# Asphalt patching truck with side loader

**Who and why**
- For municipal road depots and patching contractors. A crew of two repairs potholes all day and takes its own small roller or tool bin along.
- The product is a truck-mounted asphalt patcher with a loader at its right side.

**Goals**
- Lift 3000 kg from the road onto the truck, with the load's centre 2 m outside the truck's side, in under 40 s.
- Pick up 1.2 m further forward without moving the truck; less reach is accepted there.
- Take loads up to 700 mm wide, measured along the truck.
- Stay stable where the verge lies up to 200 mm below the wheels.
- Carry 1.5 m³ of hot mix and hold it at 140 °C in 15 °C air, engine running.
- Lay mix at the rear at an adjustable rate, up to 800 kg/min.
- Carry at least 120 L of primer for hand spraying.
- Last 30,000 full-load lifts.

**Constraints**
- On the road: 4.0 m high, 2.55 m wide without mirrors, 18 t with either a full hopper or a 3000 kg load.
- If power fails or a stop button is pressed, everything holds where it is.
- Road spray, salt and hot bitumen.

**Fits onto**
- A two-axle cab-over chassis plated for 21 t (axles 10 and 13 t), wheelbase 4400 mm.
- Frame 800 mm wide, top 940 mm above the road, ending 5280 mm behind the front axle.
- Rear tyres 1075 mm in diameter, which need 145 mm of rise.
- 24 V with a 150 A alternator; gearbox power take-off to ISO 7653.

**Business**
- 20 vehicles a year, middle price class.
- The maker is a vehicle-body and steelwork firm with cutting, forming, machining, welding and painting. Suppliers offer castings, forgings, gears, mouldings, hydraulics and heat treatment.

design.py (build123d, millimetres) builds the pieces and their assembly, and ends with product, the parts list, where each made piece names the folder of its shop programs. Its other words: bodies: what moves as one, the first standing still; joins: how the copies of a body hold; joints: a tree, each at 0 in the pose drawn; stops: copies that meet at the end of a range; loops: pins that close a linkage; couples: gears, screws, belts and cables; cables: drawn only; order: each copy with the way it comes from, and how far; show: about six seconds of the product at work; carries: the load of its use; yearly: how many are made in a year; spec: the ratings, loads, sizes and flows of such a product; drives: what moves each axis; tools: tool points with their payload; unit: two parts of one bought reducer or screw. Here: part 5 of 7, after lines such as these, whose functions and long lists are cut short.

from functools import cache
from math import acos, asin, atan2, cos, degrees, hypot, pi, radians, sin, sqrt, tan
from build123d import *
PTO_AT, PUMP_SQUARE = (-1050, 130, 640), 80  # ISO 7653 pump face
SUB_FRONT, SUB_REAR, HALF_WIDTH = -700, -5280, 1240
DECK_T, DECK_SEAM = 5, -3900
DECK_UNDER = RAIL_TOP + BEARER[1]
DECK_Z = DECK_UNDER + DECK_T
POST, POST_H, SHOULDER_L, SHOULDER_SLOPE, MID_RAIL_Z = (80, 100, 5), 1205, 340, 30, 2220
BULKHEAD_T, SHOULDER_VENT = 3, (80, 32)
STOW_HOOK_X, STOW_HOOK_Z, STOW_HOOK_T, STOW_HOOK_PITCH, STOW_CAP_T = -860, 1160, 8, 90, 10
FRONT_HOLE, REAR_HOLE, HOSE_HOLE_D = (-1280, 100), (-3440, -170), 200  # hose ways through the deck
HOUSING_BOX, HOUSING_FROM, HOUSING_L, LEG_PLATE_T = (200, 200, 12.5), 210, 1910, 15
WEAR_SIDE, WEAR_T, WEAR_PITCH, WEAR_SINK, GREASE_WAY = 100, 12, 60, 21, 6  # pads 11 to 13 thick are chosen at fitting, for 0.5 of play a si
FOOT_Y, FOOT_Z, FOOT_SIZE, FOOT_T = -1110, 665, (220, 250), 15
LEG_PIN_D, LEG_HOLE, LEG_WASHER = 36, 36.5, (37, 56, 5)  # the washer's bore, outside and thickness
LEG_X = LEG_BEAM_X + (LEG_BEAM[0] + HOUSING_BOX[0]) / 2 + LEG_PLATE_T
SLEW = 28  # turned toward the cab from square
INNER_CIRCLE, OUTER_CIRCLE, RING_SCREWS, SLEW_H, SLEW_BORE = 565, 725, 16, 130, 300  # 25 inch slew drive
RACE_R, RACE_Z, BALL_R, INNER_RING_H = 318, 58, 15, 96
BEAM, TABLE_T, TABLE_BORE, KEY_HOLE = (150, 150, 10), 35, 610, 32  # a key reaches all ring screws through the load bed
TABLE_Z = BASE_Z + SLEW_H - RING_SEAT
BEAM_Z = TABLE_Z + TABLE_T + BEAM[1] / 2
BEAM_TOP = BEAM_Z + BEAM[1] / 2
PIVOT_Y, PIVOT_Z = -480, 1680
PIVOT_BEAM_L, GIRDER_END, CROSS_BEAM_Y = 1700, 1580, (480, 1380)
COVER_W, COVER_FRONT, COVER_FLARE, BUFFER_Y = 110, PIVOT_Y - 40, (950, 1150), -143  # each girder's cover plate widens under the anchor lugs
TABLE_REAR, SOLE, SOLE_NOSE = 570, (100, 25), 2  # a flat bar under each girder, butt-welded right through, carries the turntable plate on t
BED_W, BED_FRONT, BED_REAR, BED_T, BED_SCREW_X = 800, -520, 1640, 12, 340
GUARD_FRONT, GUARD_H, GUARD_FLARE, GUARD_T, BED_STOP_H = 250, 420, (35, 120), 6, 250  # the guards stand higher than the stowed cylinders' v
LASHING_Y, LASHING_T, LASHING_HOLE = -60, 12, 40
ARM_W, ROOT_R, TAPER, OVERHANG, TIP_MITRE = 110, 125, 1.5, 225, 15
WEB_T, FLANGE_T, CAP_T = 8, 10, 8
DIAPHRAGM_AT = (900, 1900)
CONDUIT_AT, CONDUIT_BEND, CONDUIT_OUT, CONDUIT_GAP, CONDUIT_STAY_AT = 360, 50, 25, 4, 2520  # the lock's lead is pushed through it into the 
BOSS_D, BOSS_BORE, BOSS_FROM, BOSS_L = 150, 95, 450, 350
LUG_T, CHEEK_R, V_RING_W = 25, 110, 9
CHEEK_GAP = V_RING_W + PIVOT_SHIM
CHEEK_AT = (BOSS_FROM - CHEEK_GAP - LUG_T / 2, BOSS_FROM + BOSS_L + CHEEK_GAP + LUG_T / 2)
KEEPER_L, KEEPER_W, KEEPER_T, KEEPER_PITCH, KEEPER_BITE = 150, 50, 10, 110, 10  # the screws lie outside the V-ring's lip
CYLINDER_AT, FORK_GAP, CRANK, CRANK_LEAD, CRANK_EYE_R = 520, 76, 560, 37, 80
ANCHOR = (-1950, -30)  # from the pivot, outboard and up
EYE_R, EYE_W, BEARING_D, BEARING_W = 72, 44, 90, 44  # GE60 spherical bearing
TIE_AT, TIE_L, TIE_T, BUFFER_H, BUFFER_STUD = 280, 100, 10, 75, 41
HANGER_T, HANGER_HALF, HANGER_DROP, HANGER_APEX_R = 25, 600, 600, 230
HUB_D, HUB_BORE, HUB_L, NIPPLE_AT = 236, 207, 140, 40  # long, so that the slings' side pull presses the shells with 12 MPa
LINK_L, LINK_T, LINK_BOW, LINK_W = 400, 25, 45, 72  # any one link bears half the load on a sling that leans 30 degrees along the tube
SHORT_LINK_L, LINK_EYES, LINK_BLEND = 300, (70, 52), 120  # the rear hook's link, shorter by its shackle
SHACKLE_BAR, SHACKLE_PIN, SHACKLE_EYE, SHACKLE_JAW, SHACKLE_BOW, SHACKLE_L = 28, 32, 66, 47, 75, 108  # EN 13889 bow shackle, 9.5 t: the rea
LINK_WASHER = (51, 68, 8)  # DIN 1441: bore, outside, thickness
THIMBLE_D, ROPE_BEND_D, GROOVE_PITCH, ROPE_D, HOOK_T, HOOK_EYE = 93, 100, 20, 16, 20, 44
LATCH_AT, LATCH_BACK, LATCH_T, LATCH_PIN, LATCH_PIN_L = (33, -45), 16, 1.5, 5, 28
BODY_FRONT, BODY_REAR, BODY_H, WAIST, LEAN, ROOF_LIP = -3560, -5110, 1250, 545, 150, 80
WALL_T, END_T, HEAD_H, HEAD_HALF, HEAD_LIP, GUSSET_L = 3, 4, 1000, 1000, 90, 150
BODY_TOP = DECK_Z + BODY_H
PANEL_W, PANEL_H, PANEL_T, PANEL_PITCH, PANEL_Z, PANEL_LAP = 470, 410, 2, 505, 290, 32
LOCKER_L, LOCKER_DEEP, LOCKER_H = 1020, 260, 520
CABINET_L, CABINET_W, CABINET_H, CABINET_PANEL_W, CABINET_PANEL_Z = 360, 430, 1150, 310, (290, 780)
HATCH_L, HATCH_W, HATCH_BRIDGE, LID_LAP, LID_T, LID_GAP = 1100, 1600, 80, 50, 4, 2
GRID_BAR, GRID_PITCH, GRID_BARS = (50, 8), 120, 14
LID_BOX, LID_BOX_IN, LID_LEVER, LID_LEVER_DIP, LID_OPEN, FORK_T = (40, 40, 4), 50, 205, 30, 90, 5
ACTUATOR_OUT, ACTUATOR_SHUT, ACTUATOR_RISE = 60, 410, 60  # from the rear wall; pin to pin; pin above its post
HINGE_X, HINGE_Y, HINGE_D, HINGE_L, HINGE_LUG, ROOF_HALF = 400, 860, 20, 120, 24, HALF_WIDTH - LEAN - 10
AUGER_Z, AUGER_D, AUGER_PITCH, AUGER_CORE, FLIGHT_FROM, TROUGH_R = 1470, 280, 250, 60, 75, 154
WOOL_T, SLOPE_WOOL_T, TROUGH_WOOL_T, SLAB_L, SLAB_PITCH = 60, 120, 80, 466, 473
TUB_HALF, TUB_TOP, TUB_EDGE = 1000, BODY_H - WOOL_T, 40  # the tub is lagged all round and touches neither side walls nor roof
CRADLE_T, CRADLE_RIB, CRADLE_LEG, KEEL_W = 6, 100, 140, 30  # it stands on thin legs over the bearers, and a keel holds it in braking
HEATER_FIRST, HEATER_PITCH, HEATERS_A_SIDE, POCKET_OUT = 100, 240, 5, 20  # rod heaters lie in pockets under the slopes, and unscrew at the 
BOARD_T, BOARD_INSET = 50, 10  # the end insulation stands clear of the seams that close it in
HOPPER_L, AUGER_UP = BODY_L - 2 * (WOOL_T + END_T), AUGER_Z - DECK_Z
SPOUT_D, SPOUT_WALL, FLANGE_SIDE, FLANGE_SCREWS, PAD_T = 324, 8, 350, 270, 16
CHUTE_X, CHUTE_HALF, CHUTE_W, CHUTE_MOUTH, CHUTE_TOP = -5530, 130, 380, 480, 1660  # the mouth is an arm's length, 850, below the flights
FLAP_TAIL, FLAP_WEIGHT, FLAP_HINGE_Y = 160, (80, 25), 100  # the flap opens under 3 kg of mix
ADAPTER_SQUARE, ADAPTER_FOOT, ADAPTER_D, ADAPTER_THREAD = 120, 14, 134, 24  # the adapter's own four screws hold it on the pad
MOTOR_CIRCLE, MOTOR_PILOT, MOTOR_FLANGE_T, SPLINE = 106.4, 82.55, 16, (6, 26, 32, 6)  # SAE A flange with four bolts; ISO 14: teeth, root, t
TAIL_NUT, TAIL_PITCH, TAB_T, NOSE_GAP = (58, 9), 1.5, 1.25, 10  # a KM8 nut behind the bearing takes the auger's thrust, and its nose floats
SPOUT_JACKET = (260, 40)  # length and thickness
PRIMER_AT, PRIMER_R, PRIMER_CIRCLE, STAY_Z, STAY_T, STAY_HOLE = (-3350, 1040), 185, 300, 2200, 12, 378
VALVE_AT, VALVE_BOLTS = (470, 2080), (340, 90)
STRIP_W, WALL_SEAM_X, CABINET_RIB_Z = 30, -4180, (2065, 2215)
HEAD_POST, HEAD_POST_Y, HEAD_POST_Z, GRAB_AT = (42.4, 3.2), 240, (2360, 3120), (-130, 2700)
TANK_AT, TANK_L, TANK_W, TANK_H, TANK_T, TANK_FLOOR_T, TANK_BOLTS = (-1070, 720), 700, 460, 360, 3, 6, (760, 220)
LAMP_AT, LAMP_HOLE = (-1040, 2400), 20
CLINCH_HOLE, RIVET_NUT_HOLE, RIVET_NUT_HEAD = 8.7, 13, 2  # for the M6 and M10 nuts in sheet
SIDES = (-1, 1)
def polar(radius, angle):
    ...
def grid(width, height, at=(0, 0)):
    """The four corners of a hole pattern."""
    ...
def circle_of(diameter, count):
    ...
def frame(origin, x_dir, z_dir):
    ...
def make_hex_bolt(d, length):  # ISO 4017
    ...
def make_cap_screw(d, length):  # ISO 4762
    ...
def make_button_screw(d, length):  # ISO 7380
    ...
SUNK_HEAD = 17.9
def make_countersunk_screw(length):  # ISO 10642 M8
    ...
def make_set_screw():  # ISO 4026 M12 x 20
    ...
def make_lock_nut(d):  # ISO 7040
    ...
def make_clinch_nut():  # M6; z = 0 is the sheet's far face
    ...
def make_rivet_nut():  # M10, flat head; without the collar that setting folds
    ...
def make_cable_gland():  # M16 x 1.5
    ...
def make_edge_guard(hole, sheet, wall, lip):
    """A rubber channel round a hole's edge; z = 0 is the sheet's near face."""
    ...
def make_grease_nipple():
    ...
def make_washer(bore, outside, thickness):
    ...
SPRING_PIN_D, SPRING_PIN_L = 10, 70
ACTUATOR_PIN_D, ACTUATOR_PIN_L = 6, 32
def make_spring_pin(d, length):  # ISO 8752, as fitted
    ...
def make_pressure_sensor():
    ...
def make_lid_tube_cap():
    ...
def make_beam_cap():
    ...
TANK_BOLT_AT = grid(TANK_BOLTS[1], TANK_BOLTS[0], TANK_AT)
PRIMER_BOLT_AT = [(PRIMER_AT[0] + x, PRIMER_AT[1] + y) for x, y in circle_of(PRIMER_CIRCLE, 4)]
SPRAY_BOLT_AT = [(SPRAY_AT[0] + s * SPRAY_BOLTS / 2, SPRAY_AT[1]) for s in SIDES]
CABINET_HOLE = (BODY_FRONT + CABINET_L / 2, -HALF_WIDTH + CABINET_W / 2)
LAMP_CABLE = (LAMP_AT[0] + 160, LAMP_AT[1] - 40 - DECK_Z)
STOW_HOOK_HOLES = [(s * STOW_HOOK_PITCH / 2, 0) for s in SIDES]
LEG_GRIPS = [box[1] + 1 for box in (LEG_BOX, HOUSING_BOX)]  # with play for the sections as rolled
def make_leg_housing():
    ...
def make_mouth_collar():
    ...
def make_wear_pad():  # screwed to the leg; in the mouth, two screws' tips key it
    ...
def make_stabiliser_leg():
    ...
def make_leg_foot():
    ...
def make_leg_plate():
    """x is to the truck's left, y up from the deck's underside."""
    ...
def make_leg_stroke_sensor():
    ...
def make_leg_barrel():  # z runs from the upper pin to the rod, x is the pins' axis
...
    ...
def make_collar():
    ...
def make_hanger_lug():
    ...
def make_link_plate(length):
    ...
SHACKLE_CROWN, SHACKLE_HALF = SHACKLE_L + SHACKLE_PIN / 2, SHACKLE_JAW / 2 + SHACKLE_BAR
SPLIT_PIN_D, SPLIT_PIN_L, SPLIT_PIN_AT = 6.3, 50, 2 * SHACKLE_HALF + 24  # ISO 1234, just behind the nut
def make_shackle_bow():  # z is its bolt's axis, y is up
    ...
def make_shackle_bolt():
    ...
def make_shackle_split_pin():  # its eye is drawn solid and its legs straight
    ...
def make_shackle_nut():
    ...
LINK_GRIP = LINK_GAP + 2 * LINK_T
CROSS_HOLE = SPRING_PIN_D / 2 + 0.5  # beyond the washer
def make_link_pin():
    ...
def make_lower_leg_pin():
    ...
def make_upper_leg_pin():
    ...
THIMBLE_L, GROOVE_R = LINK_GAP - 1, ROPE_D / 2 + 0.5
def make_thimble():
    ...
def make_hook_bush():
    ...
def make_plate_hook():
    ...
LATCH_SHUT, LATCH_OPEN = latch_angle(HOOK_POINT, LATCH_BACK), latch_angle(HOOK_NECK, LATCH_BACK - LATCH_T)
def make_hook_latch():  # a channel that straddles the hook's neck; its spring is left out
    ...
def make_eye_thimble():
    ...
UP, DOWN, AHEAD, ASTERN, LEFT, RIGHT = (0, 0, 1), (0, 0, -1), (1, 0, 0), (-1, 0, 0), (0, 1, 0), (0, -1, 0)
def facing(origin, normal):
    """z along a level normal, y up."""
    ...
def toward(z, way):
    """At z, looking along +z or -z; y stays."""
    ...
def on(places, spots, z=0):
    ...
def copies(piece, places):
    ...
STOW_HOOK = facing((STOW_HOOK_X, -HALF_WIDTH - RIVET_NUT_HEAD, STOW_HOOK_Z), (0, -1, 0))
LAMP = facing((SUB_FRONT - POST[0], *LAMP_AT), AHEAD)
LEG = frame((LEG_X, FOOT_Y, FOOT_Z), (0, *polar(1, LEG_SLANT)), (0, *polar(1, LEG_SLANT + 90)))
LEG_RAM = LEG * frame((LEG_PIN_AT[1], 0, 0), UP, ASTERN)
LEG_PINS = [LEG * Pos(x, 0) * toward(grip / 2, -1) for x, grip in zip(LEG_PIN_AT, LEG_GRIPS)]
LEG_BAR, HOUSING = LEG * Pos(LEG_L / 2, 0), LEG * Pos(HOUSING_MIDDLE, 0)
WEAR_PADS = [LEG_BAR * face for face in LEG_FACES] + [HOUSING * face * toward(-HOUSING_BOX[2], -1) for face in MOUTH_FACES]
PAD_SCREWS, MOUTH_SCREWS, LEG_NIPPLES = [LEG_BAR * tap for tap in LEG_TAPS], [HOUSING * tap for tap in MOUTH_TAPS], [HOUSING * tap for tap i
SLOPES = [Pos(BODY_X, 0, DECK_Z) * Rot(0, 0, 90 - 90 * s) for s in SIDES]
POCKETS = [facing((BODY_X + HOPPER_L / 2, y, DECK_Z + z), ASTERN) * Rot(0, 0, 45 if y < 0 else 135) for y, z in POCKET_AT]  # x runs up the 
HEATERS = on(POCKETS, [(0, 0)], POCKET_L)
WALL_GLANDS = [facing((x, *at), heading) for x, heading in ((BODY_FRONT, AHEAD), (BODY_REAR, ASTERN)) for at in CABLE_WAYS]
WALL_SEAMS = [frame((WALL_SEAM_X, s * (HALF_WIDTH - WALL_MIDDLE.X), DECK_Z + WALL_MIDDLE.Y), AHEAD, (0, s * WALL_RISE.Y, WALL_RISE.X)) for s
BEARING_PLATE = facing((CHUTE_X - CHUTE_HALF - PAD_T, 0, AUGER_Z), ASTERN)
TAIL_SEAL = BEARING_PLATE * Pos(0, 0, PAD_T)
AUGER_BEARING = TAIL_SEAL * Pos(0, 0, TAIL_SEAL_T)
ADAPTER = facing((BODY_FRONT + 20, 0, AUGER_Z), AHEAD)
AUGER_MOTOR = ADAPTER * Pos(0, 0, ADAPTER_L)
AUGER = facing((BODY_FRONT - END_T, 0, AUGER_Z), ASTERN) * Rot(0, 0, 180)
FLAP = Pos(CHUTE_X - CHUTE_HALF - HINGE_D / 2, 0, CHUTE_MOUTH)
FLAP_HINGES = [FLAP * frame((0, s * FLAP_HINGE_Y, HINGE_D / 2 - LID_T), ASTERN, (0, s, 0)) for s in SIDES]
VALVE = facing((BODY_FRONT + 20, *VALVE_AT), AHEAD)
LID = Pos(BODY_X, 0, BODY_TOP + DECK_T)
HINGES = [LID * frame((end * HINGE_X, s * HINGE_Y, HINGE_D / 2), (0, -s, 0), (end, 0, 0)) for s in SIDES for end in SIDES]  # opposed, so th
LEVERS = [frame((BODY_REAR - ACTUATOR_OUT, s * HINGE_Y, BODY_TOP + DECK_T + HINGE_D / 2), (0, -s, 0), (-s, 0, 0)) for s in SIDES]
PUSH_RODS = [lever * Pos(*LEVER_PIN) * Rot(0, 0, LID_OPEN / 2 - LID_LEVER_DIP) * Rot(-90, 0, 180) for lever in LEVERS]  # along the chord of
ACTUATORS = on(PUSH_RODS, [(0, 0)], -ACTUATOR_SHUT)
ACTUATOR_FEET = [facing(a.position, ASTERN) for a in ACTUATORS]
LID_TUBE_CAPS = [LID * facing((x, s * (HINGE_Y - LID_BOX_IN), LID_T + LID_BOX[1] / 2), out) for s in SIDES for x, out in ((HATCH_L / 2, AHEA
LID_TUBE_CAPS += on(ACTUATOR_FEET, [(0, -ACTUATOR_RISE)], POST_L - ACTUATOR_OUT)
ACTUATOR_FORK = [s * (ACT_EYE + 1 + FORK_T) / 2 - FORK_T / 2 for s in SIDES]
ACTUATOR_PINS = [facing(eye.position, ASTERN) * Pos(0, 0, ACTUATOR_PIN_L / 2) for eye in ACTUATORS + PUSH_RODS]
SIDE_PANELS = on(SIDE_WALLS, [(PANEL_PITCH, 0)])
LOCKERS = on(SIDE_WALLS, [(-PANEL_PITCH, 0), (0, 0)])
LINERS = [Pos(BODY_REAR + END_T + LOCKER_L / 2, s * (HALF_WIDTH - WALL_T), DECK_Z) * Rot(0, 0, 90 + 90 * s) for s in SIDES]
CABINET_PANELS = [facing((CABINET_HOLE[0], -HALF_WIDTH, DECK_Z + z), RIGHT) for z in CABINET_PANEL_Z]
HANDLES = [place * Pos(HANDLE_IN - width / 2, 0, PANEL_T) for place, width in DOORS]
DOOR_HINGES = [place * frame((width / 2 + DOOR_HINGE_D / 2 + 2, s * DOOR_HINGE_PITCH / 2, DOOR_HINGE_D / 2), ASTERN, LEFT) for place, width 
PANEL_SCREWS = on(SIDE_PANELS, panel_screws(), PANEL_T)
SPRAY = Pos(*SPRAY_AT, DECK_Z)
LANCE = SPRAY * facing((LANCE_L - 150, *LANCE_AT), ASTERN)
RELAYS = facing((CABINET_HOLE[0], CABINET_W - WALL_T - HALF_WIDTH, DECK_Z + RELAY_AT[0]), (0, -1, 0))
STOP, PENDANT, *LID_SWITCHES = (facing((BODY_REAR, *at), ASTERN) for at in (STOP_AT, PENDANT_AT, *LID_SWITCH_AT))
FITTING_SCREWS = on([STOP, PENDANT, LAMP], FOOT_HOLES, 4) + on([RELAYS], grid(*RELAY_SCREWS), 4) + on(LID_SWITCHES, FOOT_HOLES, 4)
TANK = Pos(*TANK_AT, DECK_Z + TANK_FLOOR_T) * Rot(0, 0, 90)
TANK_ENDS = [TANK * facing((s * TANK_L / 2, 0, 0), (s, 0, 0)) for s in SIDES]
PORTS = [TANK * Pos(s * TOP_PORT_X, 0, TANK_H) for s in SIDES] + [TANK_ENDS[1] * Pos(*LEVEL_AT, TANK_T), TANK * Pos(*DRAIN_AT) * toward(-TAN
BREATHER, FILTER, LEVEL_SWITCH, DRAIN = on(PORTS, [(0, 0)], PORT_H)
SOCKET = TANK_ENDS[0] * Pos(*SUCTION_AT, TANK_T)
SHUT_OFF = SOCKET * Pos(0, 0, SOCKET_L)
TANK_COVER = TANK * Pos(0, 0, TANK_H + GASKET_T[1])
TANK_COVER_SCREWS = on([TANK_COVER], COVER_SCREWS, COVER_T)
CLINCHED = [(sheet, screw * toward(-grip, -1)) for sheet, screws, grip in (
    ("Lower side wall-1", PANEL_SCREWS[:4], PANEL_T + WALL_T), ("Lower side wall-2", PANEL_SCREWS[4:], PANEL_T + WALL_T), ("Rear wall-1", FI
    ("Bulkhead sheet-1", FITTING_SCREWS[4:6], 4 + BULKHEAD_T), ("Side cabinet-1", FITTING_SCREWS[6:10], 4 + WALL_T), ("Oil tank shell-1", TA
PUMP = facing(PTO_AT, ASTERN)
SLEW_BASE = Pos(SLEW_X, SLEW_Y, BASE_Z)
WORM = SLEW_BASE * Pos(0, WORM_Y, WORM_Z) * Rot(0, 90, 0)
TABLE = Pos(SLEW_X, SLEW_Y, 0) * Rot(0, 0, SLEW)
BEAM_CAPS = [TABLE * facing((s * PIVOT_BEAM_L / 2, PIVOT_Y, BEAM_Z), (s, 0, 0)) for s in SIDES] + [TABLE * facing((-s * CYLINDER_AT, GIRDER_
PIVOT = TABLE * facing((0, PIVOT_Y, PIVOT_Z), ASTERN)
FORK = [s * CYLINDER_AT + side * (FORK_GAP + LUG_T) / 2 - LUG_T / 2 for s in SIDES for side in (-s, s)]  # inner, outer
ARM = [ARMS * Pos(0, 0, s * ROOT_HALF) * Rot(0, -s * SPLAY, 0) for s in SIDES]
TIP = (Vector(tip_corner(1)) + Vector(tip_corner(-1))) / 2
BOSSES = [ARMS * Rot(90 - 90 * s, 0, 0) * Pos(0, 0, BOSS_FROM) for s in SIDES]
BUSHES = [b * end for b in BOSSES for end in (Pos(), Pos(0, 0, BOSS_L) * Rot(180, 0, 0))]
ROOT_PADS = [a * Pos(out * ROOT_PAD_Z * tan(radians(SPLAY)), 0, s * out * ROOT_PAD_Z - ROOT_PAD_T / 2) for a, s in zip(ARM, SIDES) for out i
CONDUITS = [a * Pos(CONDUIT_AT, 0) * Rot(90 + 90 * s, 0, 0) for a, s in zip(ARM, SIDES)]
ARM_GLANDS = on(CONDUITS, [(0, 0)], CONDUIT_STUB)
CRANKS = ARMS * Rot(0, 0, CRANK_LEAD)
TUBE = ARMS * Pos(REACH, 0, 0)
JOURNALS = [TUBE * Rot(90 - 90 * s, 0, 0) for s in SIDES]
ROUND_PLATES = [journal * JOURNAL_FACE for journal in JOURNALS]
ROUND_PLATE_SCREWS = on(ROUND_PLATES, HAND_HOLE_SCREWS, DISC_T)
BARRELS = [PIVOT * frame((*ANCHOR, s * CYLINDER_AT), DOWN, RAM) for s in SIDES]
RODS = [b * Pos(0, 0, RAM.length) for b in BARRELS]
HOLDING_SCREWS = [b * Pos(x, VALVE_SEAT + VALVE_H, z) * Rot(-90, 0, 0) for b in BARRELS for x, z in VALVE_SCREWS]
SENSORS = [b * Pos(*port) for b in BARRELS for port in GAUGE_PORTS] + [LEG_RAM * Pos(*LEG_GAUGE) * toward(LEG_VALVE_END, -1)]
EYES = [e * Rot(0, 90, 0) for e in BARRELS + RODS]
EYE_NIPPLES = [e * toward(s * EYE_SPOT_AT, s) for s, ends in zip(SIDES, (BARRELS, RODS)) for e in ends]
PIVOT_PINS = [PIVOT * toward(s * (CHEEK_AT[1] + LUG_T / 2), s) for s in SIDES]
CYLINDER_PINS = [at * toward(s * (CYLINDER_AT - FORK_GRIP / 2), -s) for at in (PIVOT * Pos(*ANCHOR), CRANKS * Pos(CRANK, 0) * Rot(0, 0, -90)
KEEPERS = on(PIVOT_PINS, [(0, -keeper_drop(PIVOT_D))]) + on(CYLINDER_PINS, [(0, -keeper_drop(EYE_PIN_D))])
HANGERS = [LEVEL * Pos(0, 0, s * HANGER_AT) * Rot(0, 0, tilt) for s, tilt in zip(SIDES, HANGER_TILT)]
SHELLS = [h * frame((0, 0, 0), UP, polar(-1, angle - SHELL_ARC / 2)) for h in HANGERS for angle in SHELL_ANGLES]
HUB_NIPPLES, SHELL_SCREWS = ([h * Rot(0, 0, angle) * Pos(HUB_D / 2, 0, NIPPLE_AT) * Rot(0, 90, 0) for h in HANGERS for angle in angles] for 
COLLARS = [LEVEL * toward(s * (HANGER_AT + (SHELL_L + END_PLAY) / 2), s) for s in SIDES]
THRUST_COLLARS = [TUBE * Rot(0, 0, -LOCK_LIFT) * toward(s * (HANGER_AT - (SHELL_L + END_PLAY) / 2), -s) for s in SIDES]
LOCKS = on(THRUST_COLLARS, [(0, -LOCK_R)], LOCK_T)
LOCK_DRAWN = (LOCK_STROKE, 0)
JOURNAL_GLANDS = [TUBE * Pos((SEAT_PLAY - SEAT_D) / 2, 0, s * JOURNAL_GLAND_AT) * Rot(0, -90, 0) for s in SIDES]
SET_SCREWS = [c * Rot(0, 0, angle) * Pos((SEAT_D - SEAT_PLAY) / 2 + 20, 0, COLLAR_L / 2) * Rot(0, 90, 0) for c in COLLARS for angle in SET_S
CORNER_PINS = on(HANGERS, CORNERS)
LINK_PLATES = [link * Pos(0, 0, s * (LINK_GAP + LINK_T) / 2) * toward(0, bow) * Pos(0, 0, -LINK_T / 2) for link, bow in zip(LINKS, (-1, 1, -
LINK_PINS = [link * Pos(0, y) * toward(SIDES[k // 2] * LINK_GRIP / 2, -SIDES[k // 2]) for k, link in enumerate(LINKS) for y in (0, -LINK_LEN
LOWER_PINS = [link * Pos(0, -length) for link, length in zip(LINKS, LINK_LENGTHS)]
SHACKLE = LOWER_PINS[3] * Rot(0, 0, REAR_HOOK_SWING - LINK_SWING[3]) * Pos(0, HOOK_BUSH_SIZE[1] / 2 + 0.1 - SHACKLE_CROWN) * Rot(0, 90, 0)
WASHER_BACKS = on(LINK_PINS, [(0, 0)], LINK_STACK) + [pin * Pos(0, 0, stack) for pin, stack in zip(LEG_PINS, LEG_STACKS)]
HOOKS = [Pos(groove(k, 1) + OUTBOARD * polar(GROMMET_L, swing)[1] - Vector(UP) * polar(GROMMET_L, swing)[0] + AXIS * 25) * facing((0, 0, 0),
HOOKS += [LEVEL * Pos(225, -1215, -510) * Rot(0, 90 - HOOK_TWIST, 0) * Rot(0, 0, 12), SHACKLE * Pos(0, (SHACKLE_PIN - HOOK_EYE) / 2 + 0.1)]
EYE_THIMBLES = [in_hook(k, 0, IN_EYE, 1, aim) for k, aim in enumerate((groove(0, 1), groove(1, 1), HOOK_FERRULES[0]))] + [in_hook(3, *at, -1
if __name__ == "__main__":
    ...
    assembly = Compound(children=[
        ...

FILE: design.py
        *copies(make_rivet_nut(), on([STOW_HOOK], STOW_HOOK_HOLES, -RIVET_NUT_HEAD)),  # Rivet nut
        *copies(make_button_screw(10, 45), on([STOW_HOOK], STOW_HOOK_HOLES, STOW_HOOK_T + STOW_CAP_T)),  # Bracket screw, thread lock
        *copies(make_edge_guard(HOSE_HOLE_D, DECK_T, 3, 6), on([Pos()], (FRONT_HOLE, REAR_HOLE, CABINET_HOLE), DECK_Z)),  # Deck edge strip
        facing((SUB_FRONT - POST[0], LAMP_CABLE[0], DECK_Z + LAMP_CABLE[1]), AHEAD) * make_edge_guard(LAMP_HOLE, BULKHEAD_T, 2.5, 2.5),  # Lamp grommet-1

        HOUSING * make_leg_housing(),  # Leg housing-1
        LEG * facing((HOUSING_FROM, 0, 0), ASTERN) * make_mouth_collar(),  # Mouth collar-1
        *copies(make_leg_plate(), [facing((LEG_X + s * (HOUSING_BOX[0] + LEG_PLATE_T) / 2 - LEG_PLATE_T / 2, 0, DECK_UNDER), AHEAD) for s in SIDES]),  # Leg plate
        LEG_BAR * make_stabiliser_leg(),  # Stabiliser leg-1
        *copies(make_wear_pad(), WEAR_PADS),  # Wear pad
        *copies(make_countersunk_screw(25), on(PAD_SCREWS, [(0, 0)], WEAR_T - (WEAR_SINK - SUNK_HEAD) / 2)),  # Pad screw, thread lock
        *copies(make_button_screw(8, 20), MOUTH_SCREWS),  # Mouth screw, thread lock
        Pos(LEG_X, FOOT_Y, FOOT_Z - FOOT_T) * make_leg_foot(),  # Leg foot-1
        LEG_RAM * make_leg_barrel(),  # Leg cylinder barrel-1
        LEG_RAM * make_leg_rod(),  # Leg cylinder rod-1
        LEG_RAM * make_leg_stroke_sensor(),  # Leg stroke sensor-1
        LEG_PINS[0] * make_lower_leg_pin(),  # Lower leg pin-1
        LEG_PINS[1] * make_upper_leg_pin(),  # Upper leg pin-1

        *copies(make_lower_side_wall(), [facing((BODY_X, s * (HALF_WIDTH - WALL_T / 2) + WALL_T / 2, DECK_Z), RIGHT) for s in SIDES]),  # Lower side wall
        *copies(make_locker_liner(), LINERS),  # Locker liner
        *copies(make_locker_end(), [liner * facing((-s * (LOCKER_L + PANEL_T) / 2 - PANEL_T / 2, 0, 0), AHEAD) for liner, s in zip(LINERS, SIDES)]),  # Locker end
        *copies(make_upper_side_wall(), [Pos(BODY_X, s * HALF_WIDTH, DECK_Z) * Rot(0, 0, 90 + 90 * s) for s in SIDES]),  # Upper side wall
        facing((BODY_FRONT - END_T, 0, DECK_Z), AHEAD) * make_front_wall(),  # Front wall-1
        facing((BODY_REAR, 0, DECK_Z), AHEAD) * make_rear_wall(),  # Rear wall-1
        Pos(BODY_X, 0, AUGER_Z) * Rot(-90, 0, 0) * make_trough(),  # Trough-1
        *copies(make_hopper_slope(), SLOPES),  # Hopper slope
        facing((BODY_X + HOPPER_L / 2, 0, DECK_Z), AHEAD) * make_front_hopper_end(),  # Front hopper end-1
        facing((SPOUT_FROM, 0, DECK_Z), AHEAD) * make_rear_hopper_end(),  # Rear hopper end-1
        *copies(make_hopper_cradle(), [facing((BODY_X + (s * SLAB_PITCH - CRADLE_T) / 2, 0, DECK_Z), AHEAD) for s in SIDES]),  # Hopper cradle
        facing((BODY_X, CRADLE_T / 2, DECK_Z), RIGHT) * make_hopper_keel(),  # Hopper keel-1
        *copies(make_heater_pocket(), POCKETS),  # Heater pocket
        *copies(make_rod_heater(), HEATERS),  # Rod heater
        *copies(make_slope_insulation(), on(SLOPES, [(k * SLAB_PITCH, 0) for k in (-1, 0, 1)])),  # Slope insulation
        *copies(make_trough_insulation(), on(SLOPES, [(k * SLAB_PITCH, 0) for k in (-1, 0, 1)], AUGER_UP)),  # Trough insulation
        *copies(make_spout_jacket(), [Pos(BODY_REAR - POCKET_OUT - 5 - SPOUT_JACKET[0] / 2, 0, AUGER_Z) * Rot(0, 0, 90 - 90 * s) for s in SIDES]),  # Spout heating jacket
        *copies(make_grid_bar(), [facing((BODY_X, (k - (GRID_BARS - 1) / 2) * GRID_PITCH + GRID_BAR[1] / 2, DECK_Z + TUB_TOP), RIGHT) for k in range(GRID_BARS)]),  # Grid bar
        facing((BODY_X + HOPPER_L / 2 + END_T, 0, DECK_Z), AHEAD) * make_front_end_insulation(),  # Front end insulation-1
        facing((SPOUT_FROM - BOARD_T, 0, DECK_Z), AHEAD) * make_rear_end_insulation(),  # Rear end insulation-1
        Pos(BODY_X, 0, DECK_Z + TUB_TOP) * make_ceiling_insulation(),  # Ceiling insulation-1
        *copies(make_cable_gland(), WALL_GLANDS + ARM_GLANDS + JOURNAL_GLANDS),  # Cable gland
        Pos(BODY_X, 0, BODY_TOP) * make_body_roof(),  # Body roof-1
        *copies(make_hopper_lid(), [LID * Pos(0, 0, LID_T) * Rot(180, 0, 0), LID]),  # Hopper lid
        *copies(make_lid_insulation(), on([LID], HATCH_AT, -WOOL_T)),  # Lid insulation
        *copies(make_hinge_pin(), HINGES),  # Lid hinge pin
        *copies(make_hinge_barrel(), HINGES),  # Lid hinge barrel

        *copies(make_lid_shaft(), on([LID], [((HATCH_L - LID_SHAFT_L) / 2, s * (HINGE_Y - LID_BOX_IN)) for s in SIDES], LID_T + LID_BOX[1] / 2)),  # Lid shaft
        *copies(make_lid_lever(), [lever * Pos(0, 0, z) for lever in LEVERS for z in ACTUATOR_FORK]),  # Lid lever
        *copies(make_actuator_post(), [foot * Pos(0, -ACTUATOR_RISE, POST_L / 2 - ACTUATOR_OUT) * Rot(0, 90, 0) for foot in ACTUATOR_FEET]),  # Actuator post
        *copies(make_actuator_lug(), [foot * Pos(0, 0, z) for foot in ACTUATOR_FEET for z in ACTUATOR_FORK]),  # Actuator lug
        *copies(make_lid_tube_cap(), LID_TUBE_CAPS),  # Lid tube cap
        *copies(make_actuator_housing(), ACTUATORS),  # Lid actuator housing
        *copies(make_actuator_rod(), PUSH_RODS),  # Lid actuator rod
        *copies(make_spring_pin(ACTUATOR_PIN_D, ACTUATOR_PIN_L), ACTUATOR_PINS),  # Actuator pin
        Pos(BODY_FRONT, 0, BODY_TOP + DECK_T) * Rot(0, 0, -90) * make_headboard(),  # Headboard-1
        *copies(make_headboard_gusset(), [facing((BODY_FRONT - END_T, s * (HEAD_HALF - 20) - DECK_T / 2, BODY_TOP + DECK_T), (0, 1, 0)) for s in SIDES]),  # Headboard gusset
        Pos(BODY_FRONT + HEAD_POST[0] / 2, HEAD_POST_Y) * make_headboard_post(),  # Headboard post-1
        Pos(BODY_FRONT + HEAD_POST[0] / 2, HEAD_POST_Y, HEAD_POST_Z[1]) * make_post_plug(),  # Post plug-1
        facing((BODY_FRONT, *GRAB_AT), AHEAD) * make_grab_handle(),  # Grab handle-1
        *copies(make_wall_seam_strip(), WALL_SEAMS),  # Wall seam strip
        *copies(make_cabinet_rib(), [facing((BODY_FRONT + CABINET_L, CABINET_HOLE[1], z), AHEAD) for z in CABINET_RIB_Z]),  # Cabinet rib
        facing((SPOUT_FROM, 0, AUGER_Z), ASTERN) * make_spout(),  # Spout-1
        *copies(make_chute_half(), [frame((CHUTE_X, 0, CHUTE_MOUTH + CHUTE_H / 2), UP, heading) for heading in (AHEAD, ASTERN)]),  # Chute half
        Pos(CHUTE_X, 0, CHUTE_TOP) * make_chute_top(),  # Chute top-1
        FLAP * Pos(0, 0, -LID_T) * make_chute_flap(),  # Chute flap-1
        FLAP * Pos(10 + FLAP_WEIGHT[0] / 2 - FLAP_TAIL, 0) * make_flap_weight(),  # Flap weight-1
        *copies(make_hinge_pin(), FLAP_HINGES),  # Flap hinge pin
        *copies(make_hinge_barrel(), FLAP_HINGES),  # Flap hinge barrel
        BEARING_PLATE * Pos(0, 0, -PAD_T) * make_chute_flange(),  # Chute flange-1
        BEARING_PLATE * make_bearing_plate(),  # Bearing plate-1
        TAIL_SEAL * make_tail_seal(),  # Tail seal plate-1
        TAIL_SEAL * make_tail_packing(),  # Tail packing-1
        AUGER_BEARING * make_ucf_housing(),  # Auger bearing housing-1
        AUGER_BEARING * make_ucf_outer_ring(),  # Auger bearing outer ring-1
        AUGER_BEARING * make_ucf_inner_ring(),  # Auger bearing inner ring-1
        *copies(make_cap_screw(14, 45), on([AUGER_BEARING], grid(UCF_E, UCF_E), UCF_G)),  # Bearing screw
        AUGER * make_auger(),  # Auger-1
        AUGER * Pos(0, 0, TAIL_FACE) * make_tab_washer(),  # Auger tab washer-1
        AUGER * Pos(0, 0, TAIL_FACE + TAB_T) * make_tail_nut(),  # Auger nut-1
        ADAPTER * Pos(0, 0, -20) * make_motor_pad(),  # Motor pad-1
        ADAPTER * Pos(0, 0, NOSE_END + END_T) * make_shaft_sleeve(),  # Shaft sleeve-1
        ADAPTER * make_drive_adapter(),  # Auger drive adapter-1
        ADAPTER * make_shaft_packing(),  # Shaft packing-1
        *copies(make_cap_screw(12, 30), on([ADAPTER], grid(ADAPTER_SQUARE, ADAPTER_SQUARE), ADAPTER_FOOT)),  # Adapter screw
        *copies(make_cap_screw(12, 35), on([AUGER_MOTOR], MOTOR_SCREWS, MOTOR_FLANGE_T)),  # Motor screw
        AUGER_MOTOR * make_auger_motor(),  # Auger motor-1
        AUGER_MOTOR * make_auger_motor_shaft(),  # Auger motor shaft-1
        VALVE * Pos(0, 0, -20) * make_valve_pad(),  # Valve pad-1
        VALVE * make_valve_bank(),  # Valve bank-1
        frame((BODY_FRONT + CABINET_L, -HALF_WIDTH, DECK_Z + CABINET_H / 2), UP, (0, 1, 0)) * make_side_cabinet(),  # Side cabinet-1
        Pos(*CABINET_HOLE, DECK_Z + CABINET_H) * make_cabinet_top(),  # Cabinet top-1
        facing((BODY_FRONT - END_T, -HALF_WIDTH, DECK_Z + WAIST), AHEAD) * make_cabinet_back(),  # Cabinet back-1
        *copies(make_locker_panel(), LOCKERS),  # Locker panel
        *copies(make_panel_handle(), HANDLES),  # Panel handle
        *copies(make_door_latch(), HANDLES),  # Door latch
        *copies(make_latch_cam(), HANDLES),  # Latch cam
        *copies(make_door_hinge(), DOOR_HINGES),  # Door hinge
        *copies(make_door_hinge_leaf(), DOOR_HINGES),  # Door hinge leaf
        *copies(make_side_panel(), SIDE_PANELS),  # Side panel
        CABINET_PANELS[0] * make_cabinet_panel(),  # Lower cabinet panel-1
        CABINET_PANELS[1] * make_cabinet_panel(),  # Upper cabinet panel-1
        *copies(make_button_screw(6, 10), PANEL_SCREWS),  # Panel screw, thread lock
        *copies(make_button_screw(6, 12), FITTING_SCREWS),  # Fitting screw, nylon patch
        *copies(make_clinch_nut(), [place for _, place in CLINCHED]),  # Clinch nut
        Pos(*PRIMER_AT, DECK_Z) * make_primer_tank(),  # Primer tank-1
        Pos(*PRIMER_AT, STAY_Z) * make_primer_tank_stay(),  # Primer tank stay-1
        Pos(*PRIMER_AT, STAY_Z + STAY_T) * make_edge_guard(STAY_HOLE, STAY_T, STAY_HOLE / 2 - PRIMER_R, 6),  # Stay edge strip-1
        SPRAY * make_primer_pump(),  # Primer pump-1
        LANCE * make_spray_lance(),  # Spray lance-1

        TANK * Pos(0, 0, -TANK_FLOOR_T) * make_oil_tank_floor(),  # Oil tank floor-1
        TANK * make_oil_tank_shell(),  # Oil tank shell-1
        TANK_ENDS[0] * make_oil_tank_suction_end(),  # Oil tank suction end-1
        TANK_ENDS[1] * make_oil_tank_switch_end(),  # Oil tank switch end-1
        TANK * facing((0, 0, 0), AHEAD) * make_oil_tank_baffle(),  # Oil tank baffle-1
        TANK * Pos(0, 0, TANK_H) * make_cover_gasket(),  # Cover gasket-1
        TANK_COVER * make_oil_tank_cover(),  # Oil tank cover-1
        *copies(make_button_screw(6, 16), TANK_COVER_SCREWS),  # Cover screw, thread lock
        SOCKET * make_suction_socket(),  # Suction socket-1
        DRAIN * make_drain_plug(),  # Drain plug-1
        *copies(make_port_boss(), PORTS),  # Port boss
        FILTER * make_return_filter(),  # Return filter-1
        BREATHER * make_breather(),  # Breather-1
        SHUT_OFF * make_shut_off_valve(),  # Shut-off valve-1
        LEVEL_SWITCH * make_level_switch(),  # Level switch-1
        *copies(make_hex_bolt(10, 30), on([Pos()], TANK_BOLT_AT, DECK_Z + TANK_FLOOR_T) + on([Pos()], PRIMER_BOLT_AT + SPRAY_BOLT_AT, DECK_Z + 8)),  # Tank bolt
        *copies(make_lock_nut(10), [Pos(*at, DECK_UNDER) * Rot(180, 0, 0) for at in TANK_BOLT_AT + PRIMER_BOLT_AT + SPRAY_BOLT_AT]),  # Tank nut
        PUMP * make_pump(),  # Pump-1
        *copies(make_cap_screw(12, 30), on([PUMP], grid(PUMP_SQUARE, PUMP_SQUARE), 14) + on([VALVE], grid(*VALVE_BOLTS), 14) + on([BEARING_PLATE], grid(FLANGE_SCREWS, FLANGE_SCREWS), PAD_T)),  # Flange screw
        RELAYS * make_relay_box(),  # Relay box-1
        RELAYS * make_relay_box_lid(),  # Relay box lid-1
        STOP * make_stop_box(),  # Emergency stop box-1
        PENDANT * make_pendant(),  # Pendant-1
        STOP * Pos(0, 0, 53) * make_stop_button(),  # Emergency stop button-1
        PENDANT * Pos(0, 115, 60) * make_stop_button(),  # Pendant stop button-1
        LAMP * make_work_lamp(),  # Work lamp-1
        *copies(make_lid_switch(), LID_SWITCHES),  # Lid switch

        SLEW_BASE * make_slew_housing(),  # Slew housing-1
        SLEW_BASE * Rot(0, 0, SLEW) * make_slew_ring(),  # Slew ring-1
        SLEW_BASE * make_slew_balls(),  # Slew bearing balls-1
        SLEW_BASE * make_slew_seal(),  # Slew seal-1
        WORM * make_slew_worm(),  # Slew worm-1
        WORM * toward(-280, -1) * make_slew_motor(),  # Slew motor-1
        WORM * Pos(0, 0, 280) * make_slew_encoder(),  # Slew encoder-1
        *copies(make_cap_screw(20, 130), on([SLEW_BASE], circle_of(INNER_CIRCLE, RING_SCREWS), INNER_RING_H)),  # Inner ring screw
        *copies(make_cap_screw(20, 70), on([TABLE], circle_of(OUTER_CIRCLE, RING_SCREWS), TABLE_Z + TABLE_T)),  # Outer ring screw
        TABLE * Pos(0, 0, TABLE_Z) * make_turntable_plate(),  # Turntable plate-1
        TABLE * Pos(0, PIVOT_Y, BEAM_Z) * make_pivot_beam(),  # Pivot beam-1
        *copies(make_girder(), [TABLE * Pos(-s * CYLINDER_AT, (GIRDER_START + GIRDER_END) / 2, BEAM_Z) * Rot(0, 0, 90) for s in SIDES]),  # Girder
        *copies(make_beam_cap(), BEAM_CAPS),  # Beam cap
        *copies(make_girder_cover_plate(), [TABLE * Pos(-s * CYLINDER_AT, 0, BEAM_TOP) for s in SIDES]),  # Girder cover plate
        *copies(make_girder_sole(), [TABLE * Pos(-s * CYLINDER_AT, 0, TABLE_Z + TABLE_T - SOLE[1] / 2) * Rot(0, 0, 90) for s in SIDES]),  # Girder sole
        *copies(make_cross_beam(), [TABLE * Pos(0, y, BEAM_Z) for y in CROSS_BEAM_Y]),  # Cross beam
        *copies(make_pivot_cheek(), [PIVOT * Pos(0, 0, s * at - LUG_T / 2) for s in SIDES for at in CHEEK_AT]),  # Pivot cheek
        *copies(make_anchor_lug(), [PIVOT * Pos(*ANCHOR, z) for z in FORK]),  # Anchor lug
        *copies(make_lashing_eye(), [TABLE * facing((-s * GIRDER_SIDE, LASHING_Y, BEAM_TOP), (s, 0, 0)) for s in SIDES]),  # Lashing eye
        *copies(make_buffer(), [TABLE * Pos(-s * CYLINDER_AT, BUFFER_Y, BEAM_TOP + LUG_T) for s in SIDES]),  # Rest buffer
        TABLE * Pos(0, 0, BEAM_TOP) * make_load_bed(),  # Load bed-1
        *copies(make_bed_guard(), [TABLE * Pos(s * BED_W / 2, GUARD_FRONT + GUARD_L / 2, BEAM_TOP) * Rot(0, 0, 90 * s) for s in SIDES]),  # Bed guard
        TABLE * facing((0, BED_REAR - 20, BEAM_TOP + BED_T), RIGHT) * make_bed_stop(),  # Bed stop-1
        *copies(make_button_screw(10, 25), on([TABLE], BED_SCREWS, BEAM_TOP + BED_T)),  # Bed screw, thread lock

        *copies(make_arm_outer_web(), [a * Pos(0, 0, s * WEB_Z - WEB_T / 2) for a, s in zip(ARM, SIDES)]),  # Arm outer web
        *copies(make_arm_inner_web(), [a * Pos(0, 0, -s * WEB_Z - WEB_T / 2) for a, s in zip(ARM, SIDES)]),  # Arm inner web
        *copies(make_arm_top_flange(), [a * Pos(*TANGENT) * Rot(0, 0, TAPER) * Rot(90, 0, 0) for a in ARM]),  # Arm top flange
        *copies(make_arm_bottom_flange(), [a * Pos(TANGENT[0], -TANGENT[1]) * Rot(0, 0, -TAPER) * Rot(-90, 0, 0) for a in ARM]),  # Arm bottom flange
        *copies(make_arm_root_cap(), [a * frame((0, 0, 0), UP, polar(1, 270 + TAPER)) for a in ARM]),  # Arm root cap
        *copies(make_arm_end_cap(), [a * frame(TIP, polar(1, 90 - TIP_MITRE), polar(1, -TIP_MITRE)) for a in ARM]),  # Arm end cap
        *copies(make_root_diaphragm(), [a * frame((DIAPHRAGM_AT[0], 0, 0), DOWN, AHEAD) for a in ARM]),  # Root diaphragm
        *copies(make_tip_diaphragm(), [a * frame((DIAPHRAGM_AT[1], 0, 0), DOWN, AHEAD) for a in ARM]),  # Tip diaphragm
        *copies(make_root_boss(), BOSSES),  # Root boss
        *copies(make_root_doubler(), ROOT_PADS),  # Root doubler
        *copies(make_arm_conduit(), CONDUITS),  # Arm conduit
        *copies(make_conduit_stay(), [a * frame((CONDUIT_STAY_AT, 0, 0), DOWN, AHEAD) for a in ARM]),  # Conduit stay
        *copies(make_pivot_bush(), BUSHES),  # Pivot bush
        *copies(make_v_ring(), BUSHES),  # V-ring seal
        *copies(make_pivot_shim(), on(BUSHES, [(0, 0)], -CHEEK_GAP)),  # Pivot shim
        *copies(make_crank_plate(), [CRANKS * Pos(0, 0, z) for z in FORK]),  # Crank plate
        *copies(make_crank_tie(), [CRANKS * Rot(0, 0, -CRANK_TAPER) * Pos(TIE_AT, ROOT_R, s * CYLINDER_AT) * Rot(-90, 0, 0) for s in SIDES]),  # Crank tie
        *copies(make_pivot_pin(), PIVOT_PINS),  # Pivot pin
        *copies(make_cylinder_pin(), CYLINDER_PINS),  # Cylinder pin
        *copies(make_keeper_plate(), KEEPERS),  # Keeper plate
        *copies(make_cap_screw(12, 30), on(KEEPERS, [(s * KEEPER_PITCH / 2, 0) for s in SIDES], KEEPER_T)),  # Keeper screw, thread lock
        *copies(make_eye_spacer(), [e * toward(s * (BEARING_W + 0.5) / 2, s) for e in EYES for s in SIDES]),  # Eye spacer
        *copies(make_grease_nipple(), [b * Pos(-BOSS_D / 2, 0, BOSS_NIPPLE_Z) * Rot(0, -90, 0) for b in BOSSES] + HUB_NIPPLES + LEG_NIPPLES + EYE_NIPPLES),  # Grease nipple

        *copies(make_barrel(), BARRELS),  # Cylinder barrel
        *copies(make_holding_valve(), BARRELS),  # Holding valve
        *copies(make_cap_screw(12, 70), HOLDING_SCREWS),  # Holding valve screw
        *copies(make_pressure_sensor(), SENSORS),  # Pressure sensor
        *copies(make_stroke_sensor(), BARRELS),  # Stroke sensor
        *copies(make_gland(), BARRELS),  # Cylinder gland
        *copies(make_rod_seal(), BARRELS),  # Rod seal
        *copies(make_wiper_ring(), BARRELS),  # Rod wiper
        *copies(make_piston_rod(), RODS),  # Cylinder rod
        *copies(make_piston(), RODS),  # Piston
        *copies(make_piston_nut(), RODS),  # Piston nut
        *copies(piston_ring(1), on(RODS, [(0, 0)], PISTON_AT + PISTON_GROOVES[1][0])),  # Piston seal
        *copies(piston_ring(0), [r * Pos(0, 0, PISTON_AT + PISTON_GROOVES[k][0]) for r in RODS for k in (0, 2)]),  # Guide ring
        *copies(make_bearing_race(), EYES),  # Eye bearing race
        *copies(make_bearing_ball(), EYES),  # Eye bearing ball

        TUBE * make_cross_tube(),  # Cross tube-1
        *copies(make_journal(), JOURNALS),  # Journal
        *copies(make_round_plate(), ROUND_PLATES),  # Round plate
        *copies(make_countersunk_screw(25), ROUND_PLATE_SCREWS),  # Round plate screw, thread lock
        *copies(make_collar(), COLLARS),  # Collar
        *copies(make_set_screw(), SET_SCREWS),  # Set screw, thread lock
        *copies(make_thrust_collar(), THRUST_COLLARS),  # Thrust collar
        *copies(make_lock_body(), LOCKS),  # Hanger lock
        *copies(make_lock_bolt(), [lock * Pos(0, 0, z) for lock, z in zip(LOCKS, LOCK_DRAWN)]),  # Hanger lock bolt

        *copies(make_hanger_plate(), on(HANGERS, [(0, 0)], -HANGER_T / 2)),  # Hanger plate
        *copies(make_hanger_hub(), on(HANGERS, [(0, 0)], -HUB_L / 2)),  # Hanger hub
        *copies(make_hanger_shell(), SHELLS),  # Hanger shell
        *copies(make_button_screw(10, 20), SHELL_SCREWS),  # Shell screw, thread lock
        *copies(make_hanger_lug(), [c * toward(s * HANGER_T / 2, s) for c in CORNER_PINS for s in SIDES]),  # Hanger lug
        *copies(make_link_plate(LINK_L), LINK_PLATES[:6]),  # Link plate
        *copies(make_link_plate(SHORT_LINK_L), LINK_PLATES[6:]),  # Short link plate
        *copies(make_link_pin(), LINK_PINS),  # Link pin
        *copies(make_washer(*LINK_WASHER), on(LINK_PINS, [(0, 0)], LINK_GRIP)),  # Link washer
        *copies(make_washer(*LEG_WASHER), [pin * Pos(0, 0, grip) for pin, grip in zip(LEG_PINS, LEG_GRIPS)]),  # Leg washer
        *copies(make_spring_pin(SPRING_PIN_D, SPRING_PIN_L), [w * Pos(0, SPRING_PIN_L / 2, CROSS_HOLE) * Rot(-90, 0, 0) for w in WASHER_BACKS]),  # Spring pin
        *copies(make_thimble(), on(LOWER_PINS[:3], [(0, 0)], -THIMBLE_L / 2)),  # Thimble
        LOWER_PINS[3] * Pos(0, 0, -THIMBLE_L / 2) * make_hook_bush(),  # Hook bush-1
        SHACKLE * make_shackle_bow(),  # Shackle bow-1
        SHACKLE * Pos(0, 0, SHACKLE_HALF) * make_shackle_bolt(),  # Shackle bolt-1
        SHACKLE * toward(-SHACKLE_HALF, -1) * make_shackle_nut(),  # Shackle nut-1
        SHACKLE * Pos(0, SHACKLE_PIN / 2 + 2, SHACKLE_HALF - SPLIT_PIN_AT) * Rot(-90, 0, 0) * make_shackle_split_pin(),  # Shackle split pin-1
        *copies(make_plate_hook(), on(HOOKS, [(0, 0)], -HOOK_T / 2)),  # Plate hook
        *copies(make_hook_latch(), [hook * Pos(*LATCH_AT) * Rot(0, 0, LATCH_SHUT) for hook in HOOKS]),  # Hook latch
        *copies(make_spring_pin(LATCH_PIN, LATCH_PIN_L), on(HOOKS, [LATCH_AT], LATCH_PIN_L / 2)),  # Hook latch pin
        *copies(make_eye_thimble(), EYE_THIMBLES),  # Eye thimble
    ])

# ================================================================ the product
ORANGE, YELLOW, SLATE, BLACK, GREY = "#f07a12 paint", "#efbd12 paint", "#3d4c58 paint", "#17181a paint", "#aab0b4 paint"
S355, S235, BRONZE, ACETAL = "structural steel S355", "mild steel S235", "phosphor bronze", "acetal (POM)"


def made(material, finish, *names):
    return {name: {"folder": name.lower().replace(" ", "_"), "material": material, "finish": finish} for name in names}


def unit(sold_as, *parts):
    """The parts of one bought unit: (name, material, finish, kilograms)."""
    return {name: {"bought": sold_as, "material": material, "finish": finish, "grams": round(kg * 1000)} for name, material, finish, kg in parts}


def pair(name, *rest):
    return [(f"{side} {name}", *rest) for side in ("Right", "Left")]


def thread(male, d, pitch, start, end):
    return {"male": male, "d": d, "pitch": pitch, "from": list(start), "to": list(end)}


GLASS, DARK, SILVER, LAMP_WHITE = "#20272d paint", "#222528 plastic", "#b9bdc1 paint", "#f4f8ff plastic"
TRUCK = unit("chassis-cab, heavy two-axle cab-over truck plated for 21 t: steering axle 10 t on 385/65 R22.5 164K, drive axle 13 t, 4400 wheelbase, 24 V with a 150 A alternator",
             ("Chassis frame", "steel", BLACK, 1250), ("Truck engine and gearbox", "cast iron", "dark grey paint", 1650), ("Front axle", "steel", BLACK, 190), ("Rear axle", "steel", BLACK, 850),
             *pair("knuckle", "steel", BLACK, 35), ("Track rod", "steel", BLACK, 15), ("Front tyre", "rubber", "black rubber", 76), ("Tyre", "rubber", "black rubber", 68), ("Front rim", "steel", BLACK, 46),
             ("Front hub", "steel", "#8d9298 paint", 85), ("Hub cap", "steel", "#232a33 paint", 2), ("Rear rim", "steel", "#9aa0a6 paint", 80), ("Rear hub", "cast iron", SLATE, 125),
             ("Cab shell", "steel", YELLOW, 620), ("Cab roof", "polyester laminate", YELLOW, 90), ("Cab interior", "ABS", DARK, 220), ("Windscreen", "glass", GLASS, 35), *pair("window", "glass", GLASS, 6),
             ("Sun visor", "acrylic", "#262a36 plastic", 8), ("Roof gutter", "ASA", "#2a3138 plastic", 5), ("Grille panel", "ASA", DARK, 12), ("Grille", "ASA", SILVER, 5), *pair("corner panel", "ASA", SLATE, 3),
             ("Front bumper", "steel", "#3f6277 paint", 70), *pair("headlamp", "PC", LAMP_WHITE, 4), ("Fog lamp panel", "ASA", DARK, 2), ("Fog lamp", "PC", LAMP_WHITE, 0.6), ("Number plate", "aluminium", SILVER, 0.3),
             *pair("wheel arch", "ASA", SLATE, 7), ("Front mudguard", "HDPE", DARK, 8), *pair("step", "ASA", "#2c3740 paint", 14), ("Step tread", "aluminium", "aluminium", 1.5), *pair("door skirt", "ASA", YELLOW, 2),
             *pair("door handle", "ASA", DARK, 0.5), ("Cab catch", "ASA", DARK, 0.03), ("Marker lamp", "acrylic", "#f06a10 plastic", 0.1), ("Roof lamp", "PC", "#3a3d42 plastic", 0.2), *pair("mirror", "ASA", "#2c3740 plastic", 7), ("Screen wiper", "steel", BLACK, 0.8),
             ("Fuel tank", "steel", "#2b2d2f paint", 720), ("Tank strap", "steel", BLACK, 4), ("Stowage box", "steel", "#2b2d2f paint", 30), ("Battery box", "steel", BLACK, 140), ("Air tank", "steel", BLACK, 30), ("Silencer", "steel", BLACK, 90),
             ("Windscreen frame", "ASA", DARK, 3), *pair("wind deflector", "acrylic", DARK, 0.4), ("Bumper step plate", "aluminium", "aluminium", 0.2), ("Mudflap", "HDPE", DARK, 1.6),
             ("Wing reflector", "acrylic", SILVER, 0.02), ("Indicator", "PC", "#f3dc8a plastic", 0.1), ("Rim ring", "stainless steel", "stainless steel", 0.5),
             ("Rear mudguard", "HDPE", DARK, 9), ("Tail lamp bar", "steel", BLACK, 25), ("Tail lamp", "acrylic", "red plastic", 1.5))
CYLINDER = unit("hydraulic cylinder 125/63 x 970, cushioned at both ends, with stroke sensor 24 V, spherical eyes for 60 mm pins, 250 bar",
                ("Cylinder barrel", "steel", ORANGE, 48), ("Cylinder gland", "ductile iron", ORANGE, 5), ("Rod seal", "TPU", "blue plastic", 0.03), ("Rod wiper", "TPU", "blue plastic", 0.01),
                ("Cylinder rod", "steel, hard chromed", "chrome", 32), ("Piston", "steel", "steel", 5), ("Piston nut", "steel", "steel", 0.9), ("Piston seal", "TPU", "blue plastic", 0.04), ("Guide ring", "acetal", "grey plastic", 0.02),
                ("Eye bearing race", "bearing steel", "blackened steel", 0.5), ("Eye bearing ball", "bearing steel", "steel", 0.6), ("Stroke sensor", "stainless steel", "stainless steel", 0.6))
SLEW_DRIVE = unit("slew drive 25 inch, ball ring with worm gearbox 150:1, orbital hydraulic motor 200 cm3 and absolute multi-turn encoder",
                  ("Slew housing", "ductile iron", BLACK, 125), ("Slew ring", "steel", "steel", 175), ("Slew bearing balls", "bearing steel", "steel", 6), ("Slew seal", "rubber NBR", "black rubber", 0.3),
                  ("Slew worm", "steel", "steel", 18), ("Slew motor", "cast iron", BLACK, 10), ("Slew encoder", "aluminium", "aluminium", 0.4))

pieces = {
    **TRUCK, **CYLINDER, **SLEW_DRIVE,
    **made(S355, SLATE, "Subframe rail", "Bearer", "Hopper bearer", "Short bearer", "Base beam", "Base tie", "Torsion beam", "Leg beam", "Right side rail", "Left side rail", "Tail rail", "Wheel skirt", "Mounting plate",
           "Leg housing", "Mouth collar", "Leg plate"),
    **made(S355, BLACK, "Stabiliser leg", "Leg foot"),
    **made(S355, ORANGE, "Slew base plate", "Sill", "Bulkhead post", "Bulkhead shoulder", "Bulkhead top rail", "Bulkhead middle rail",
           "Turntable plate", "Pivot beam", "Girder", "Girder cover plate", "Girder sole", "Cross beam", "Pivot cheek", "Anchor lug", "Lashing eye", "Load bed", "Bed guard", "Bed stop", "Keeper plate",
           "Arm outer web", "Arm inner web", "Arm top flange", "Arm bottom flange", "Arm root cap", "Arm end cap", "Root diaphragm", "Tip diaphragm", "Root boss", "Crank plate", "Crank tie",
           "Root doubler", "Arm conduit", "Conduit stay", "Cross tube", "Journal", "Round plate", "Collar", "Thrust collar", "Hanger plate", "Hanger hub", "Hanger lug",
           "Link plate", "Short link plate", "Link pin", "Plate hook"),
    **made(S235, ORANGE, "Front deck", "Middle deck", "Rear deck", "Body floor", "Side beam", "Side beam rib", "Bulkhead sheet", "Lower side wall", "Upper side wall", "Front wall", "Rear wall", "Body roof", "Hopper lid",
           "Trough", "Hopper slope", "Front hopper end", "Rear hopper end", "Hopper cradle", "Hopper keel", "Heater pocket", "Headboard", "Headboard gusset", "Spout", "Chute half", "Chute top", "Chute flange", "Bearing plate", "Motor pad", "Valve pad",
           "Primer tank stay", "Side cabinet", "Cabinet top", "Cabinet back", "Oil tank floor", "Oil tank shell", "Oil tank suction end", "Oil tank switch end", "Oil tank baffle", "Oil tank cover", "Port boss",
           "Locker liner", "Locker end", "Grid bar", "Lid shaft", "Lid lever", "Actuator post", "Actuator lug", "Chute flap", "Flap weight", "Shaft sleeve", "Headboard post", "Wall seam strip", "Cabinet rib",
           "Sill cap", "Lid tube cap", "Beam cap"),
    **made(S235, SLATE, "Subframe rail cap", "Side rail cap", "Short bearer cap"),
    **made(S235, GREY, "Locker panel", "Side panel"),
    "Lower cabinet panel": {"folder": "cabinet_panel", "material": S235, "finish": GREY},
    "Upper cabinet panel": {"folder": "cabinet_panel", "material": S235, "finish": ORANGE},
    **made("stainless steel 304", "stainless steel", "Stowage bracket", "Bracket cap", "Pivot shim"),
    **made(BRONZE, "bronze", "Pivot bush", "Hanger shell"),
    **made(ACETAL, "black plastic", "Wear pad"),
    **made("alloy steel 42CrMo4", "steel", "Pivot pin", "Cylinder pin"),
    **made(S355, "zinc steel", "Eye spacer", "Thimble", "Hook bush", "Lower leg pin", "Upper leg pin", "Mounting shim"),
    **{name: {"bought": size} for name, size in {
        "Tank bolt": "ISO4017 M10x30", "Tank nut": "ISO7040 M10", "Clinch nut": "CLINCH M6", "Cable gland": "GLAND M16", "Cover screw, thread lock": "ISO7380 M6x16", "Shell screw, thread lock": "ISO7380 M10x20",
        "Panel screw, thread lock": "ISO7380 M6x10", "Fitting screw, nylon patch": "ISO7380 M6x12", "Bracket screw, thread lock": "ISO7380 M10x45", "Bed screw, thread lock": "ISO7380 M10x25",
        "Flange screw": "ISO4762 M12x30", "Adapter screw": "ISO4762 M12x30", "Motor screw": "ISO4762 M12x35", "Keeper screw, thread lock": "ISO4762 M12x30", "Set screw, thread lock": "ISO4026 M12x20",
        "Pad screw, thread lock": "ISO10642 M8x25", "Mouth screw, thread lock": "ISO7380 M8x20",
        "Inner ring screw": "ISO4762 M20x130", "Outer ring screw": "ISO4762 M20x70", "Bearing screw": "ISO4762 M14x45", "Holding valve screw": "ISO4762 M12x70"}.items()},
    "Round plate screw, thread lock": {"bought": "ISO10642 M8x25", "finish": ORANGE},
    **unit("hexagon flange bolt EN 1665 M16 x 45, class 10.9, zinc flake", ("Mounting bolt", "steel", "zinc steel", 0.125)),
    **unit("all-metal prevailing torque flange nut EN 1664 M16, class 10, zinc flake", ("Mounting nut", "steel", "zinc steel", 0.048)),
    **unit("power take-off with piston pump 50 cm3, ISO 7653, 350 bar", ("Pump", "cast iron", BLACK, 18)),
    **unit("sectional valve 50 L/min with bypass compensator: relief 200 bar, dump valve, four proportional spools 24 V 30 W with flow stops and port reliefs", ("Valve bank", "cast iron", "zinc steel", 19)),
    **unit("orbital hydraulic motor 400 cm3, SAE A flange with four bolts on 106.4, splined shaft 6 x 26 x 32", ("Auger motor", "cast iron", BLACK, 11.5), ("Auger motor shaft", "steel", "steel", 1.5)),
    **unit("conveyor auger 280 x 250 pitch, splined socket 6 x 26 x 32, tail 40 with thread and keyway for a bearing nut", ("Auger", "wear steel", "steel", 68)),
    **unit("bearing lock nut KM8, M40 x 1.5, ISO 2982", ("Auger nut", "steel", "steel", 0.085)),
    **unit("tab washer MB8, ISO 2982", ("Auger tab washer", "steel", "steel", 0.0075)),
    **unit("screw conveyor drive adapter for a 60 shaft and an SAE A motor: graphite packing, open lantern and dry bearing, 250 C", ("Auger drive adapter", "cast iron", BLACK, 7.3), ("Shaft packing", "graphite", "dark grey", 0.12)),
    **unit("screw conveyor plate seal for a 40 shaft, graphite packing, 250 C", ("Tail seal plate", "steel", "zinc steel", 1.6), ("Tail packing", "graphite", "dark grey", 0.02)),
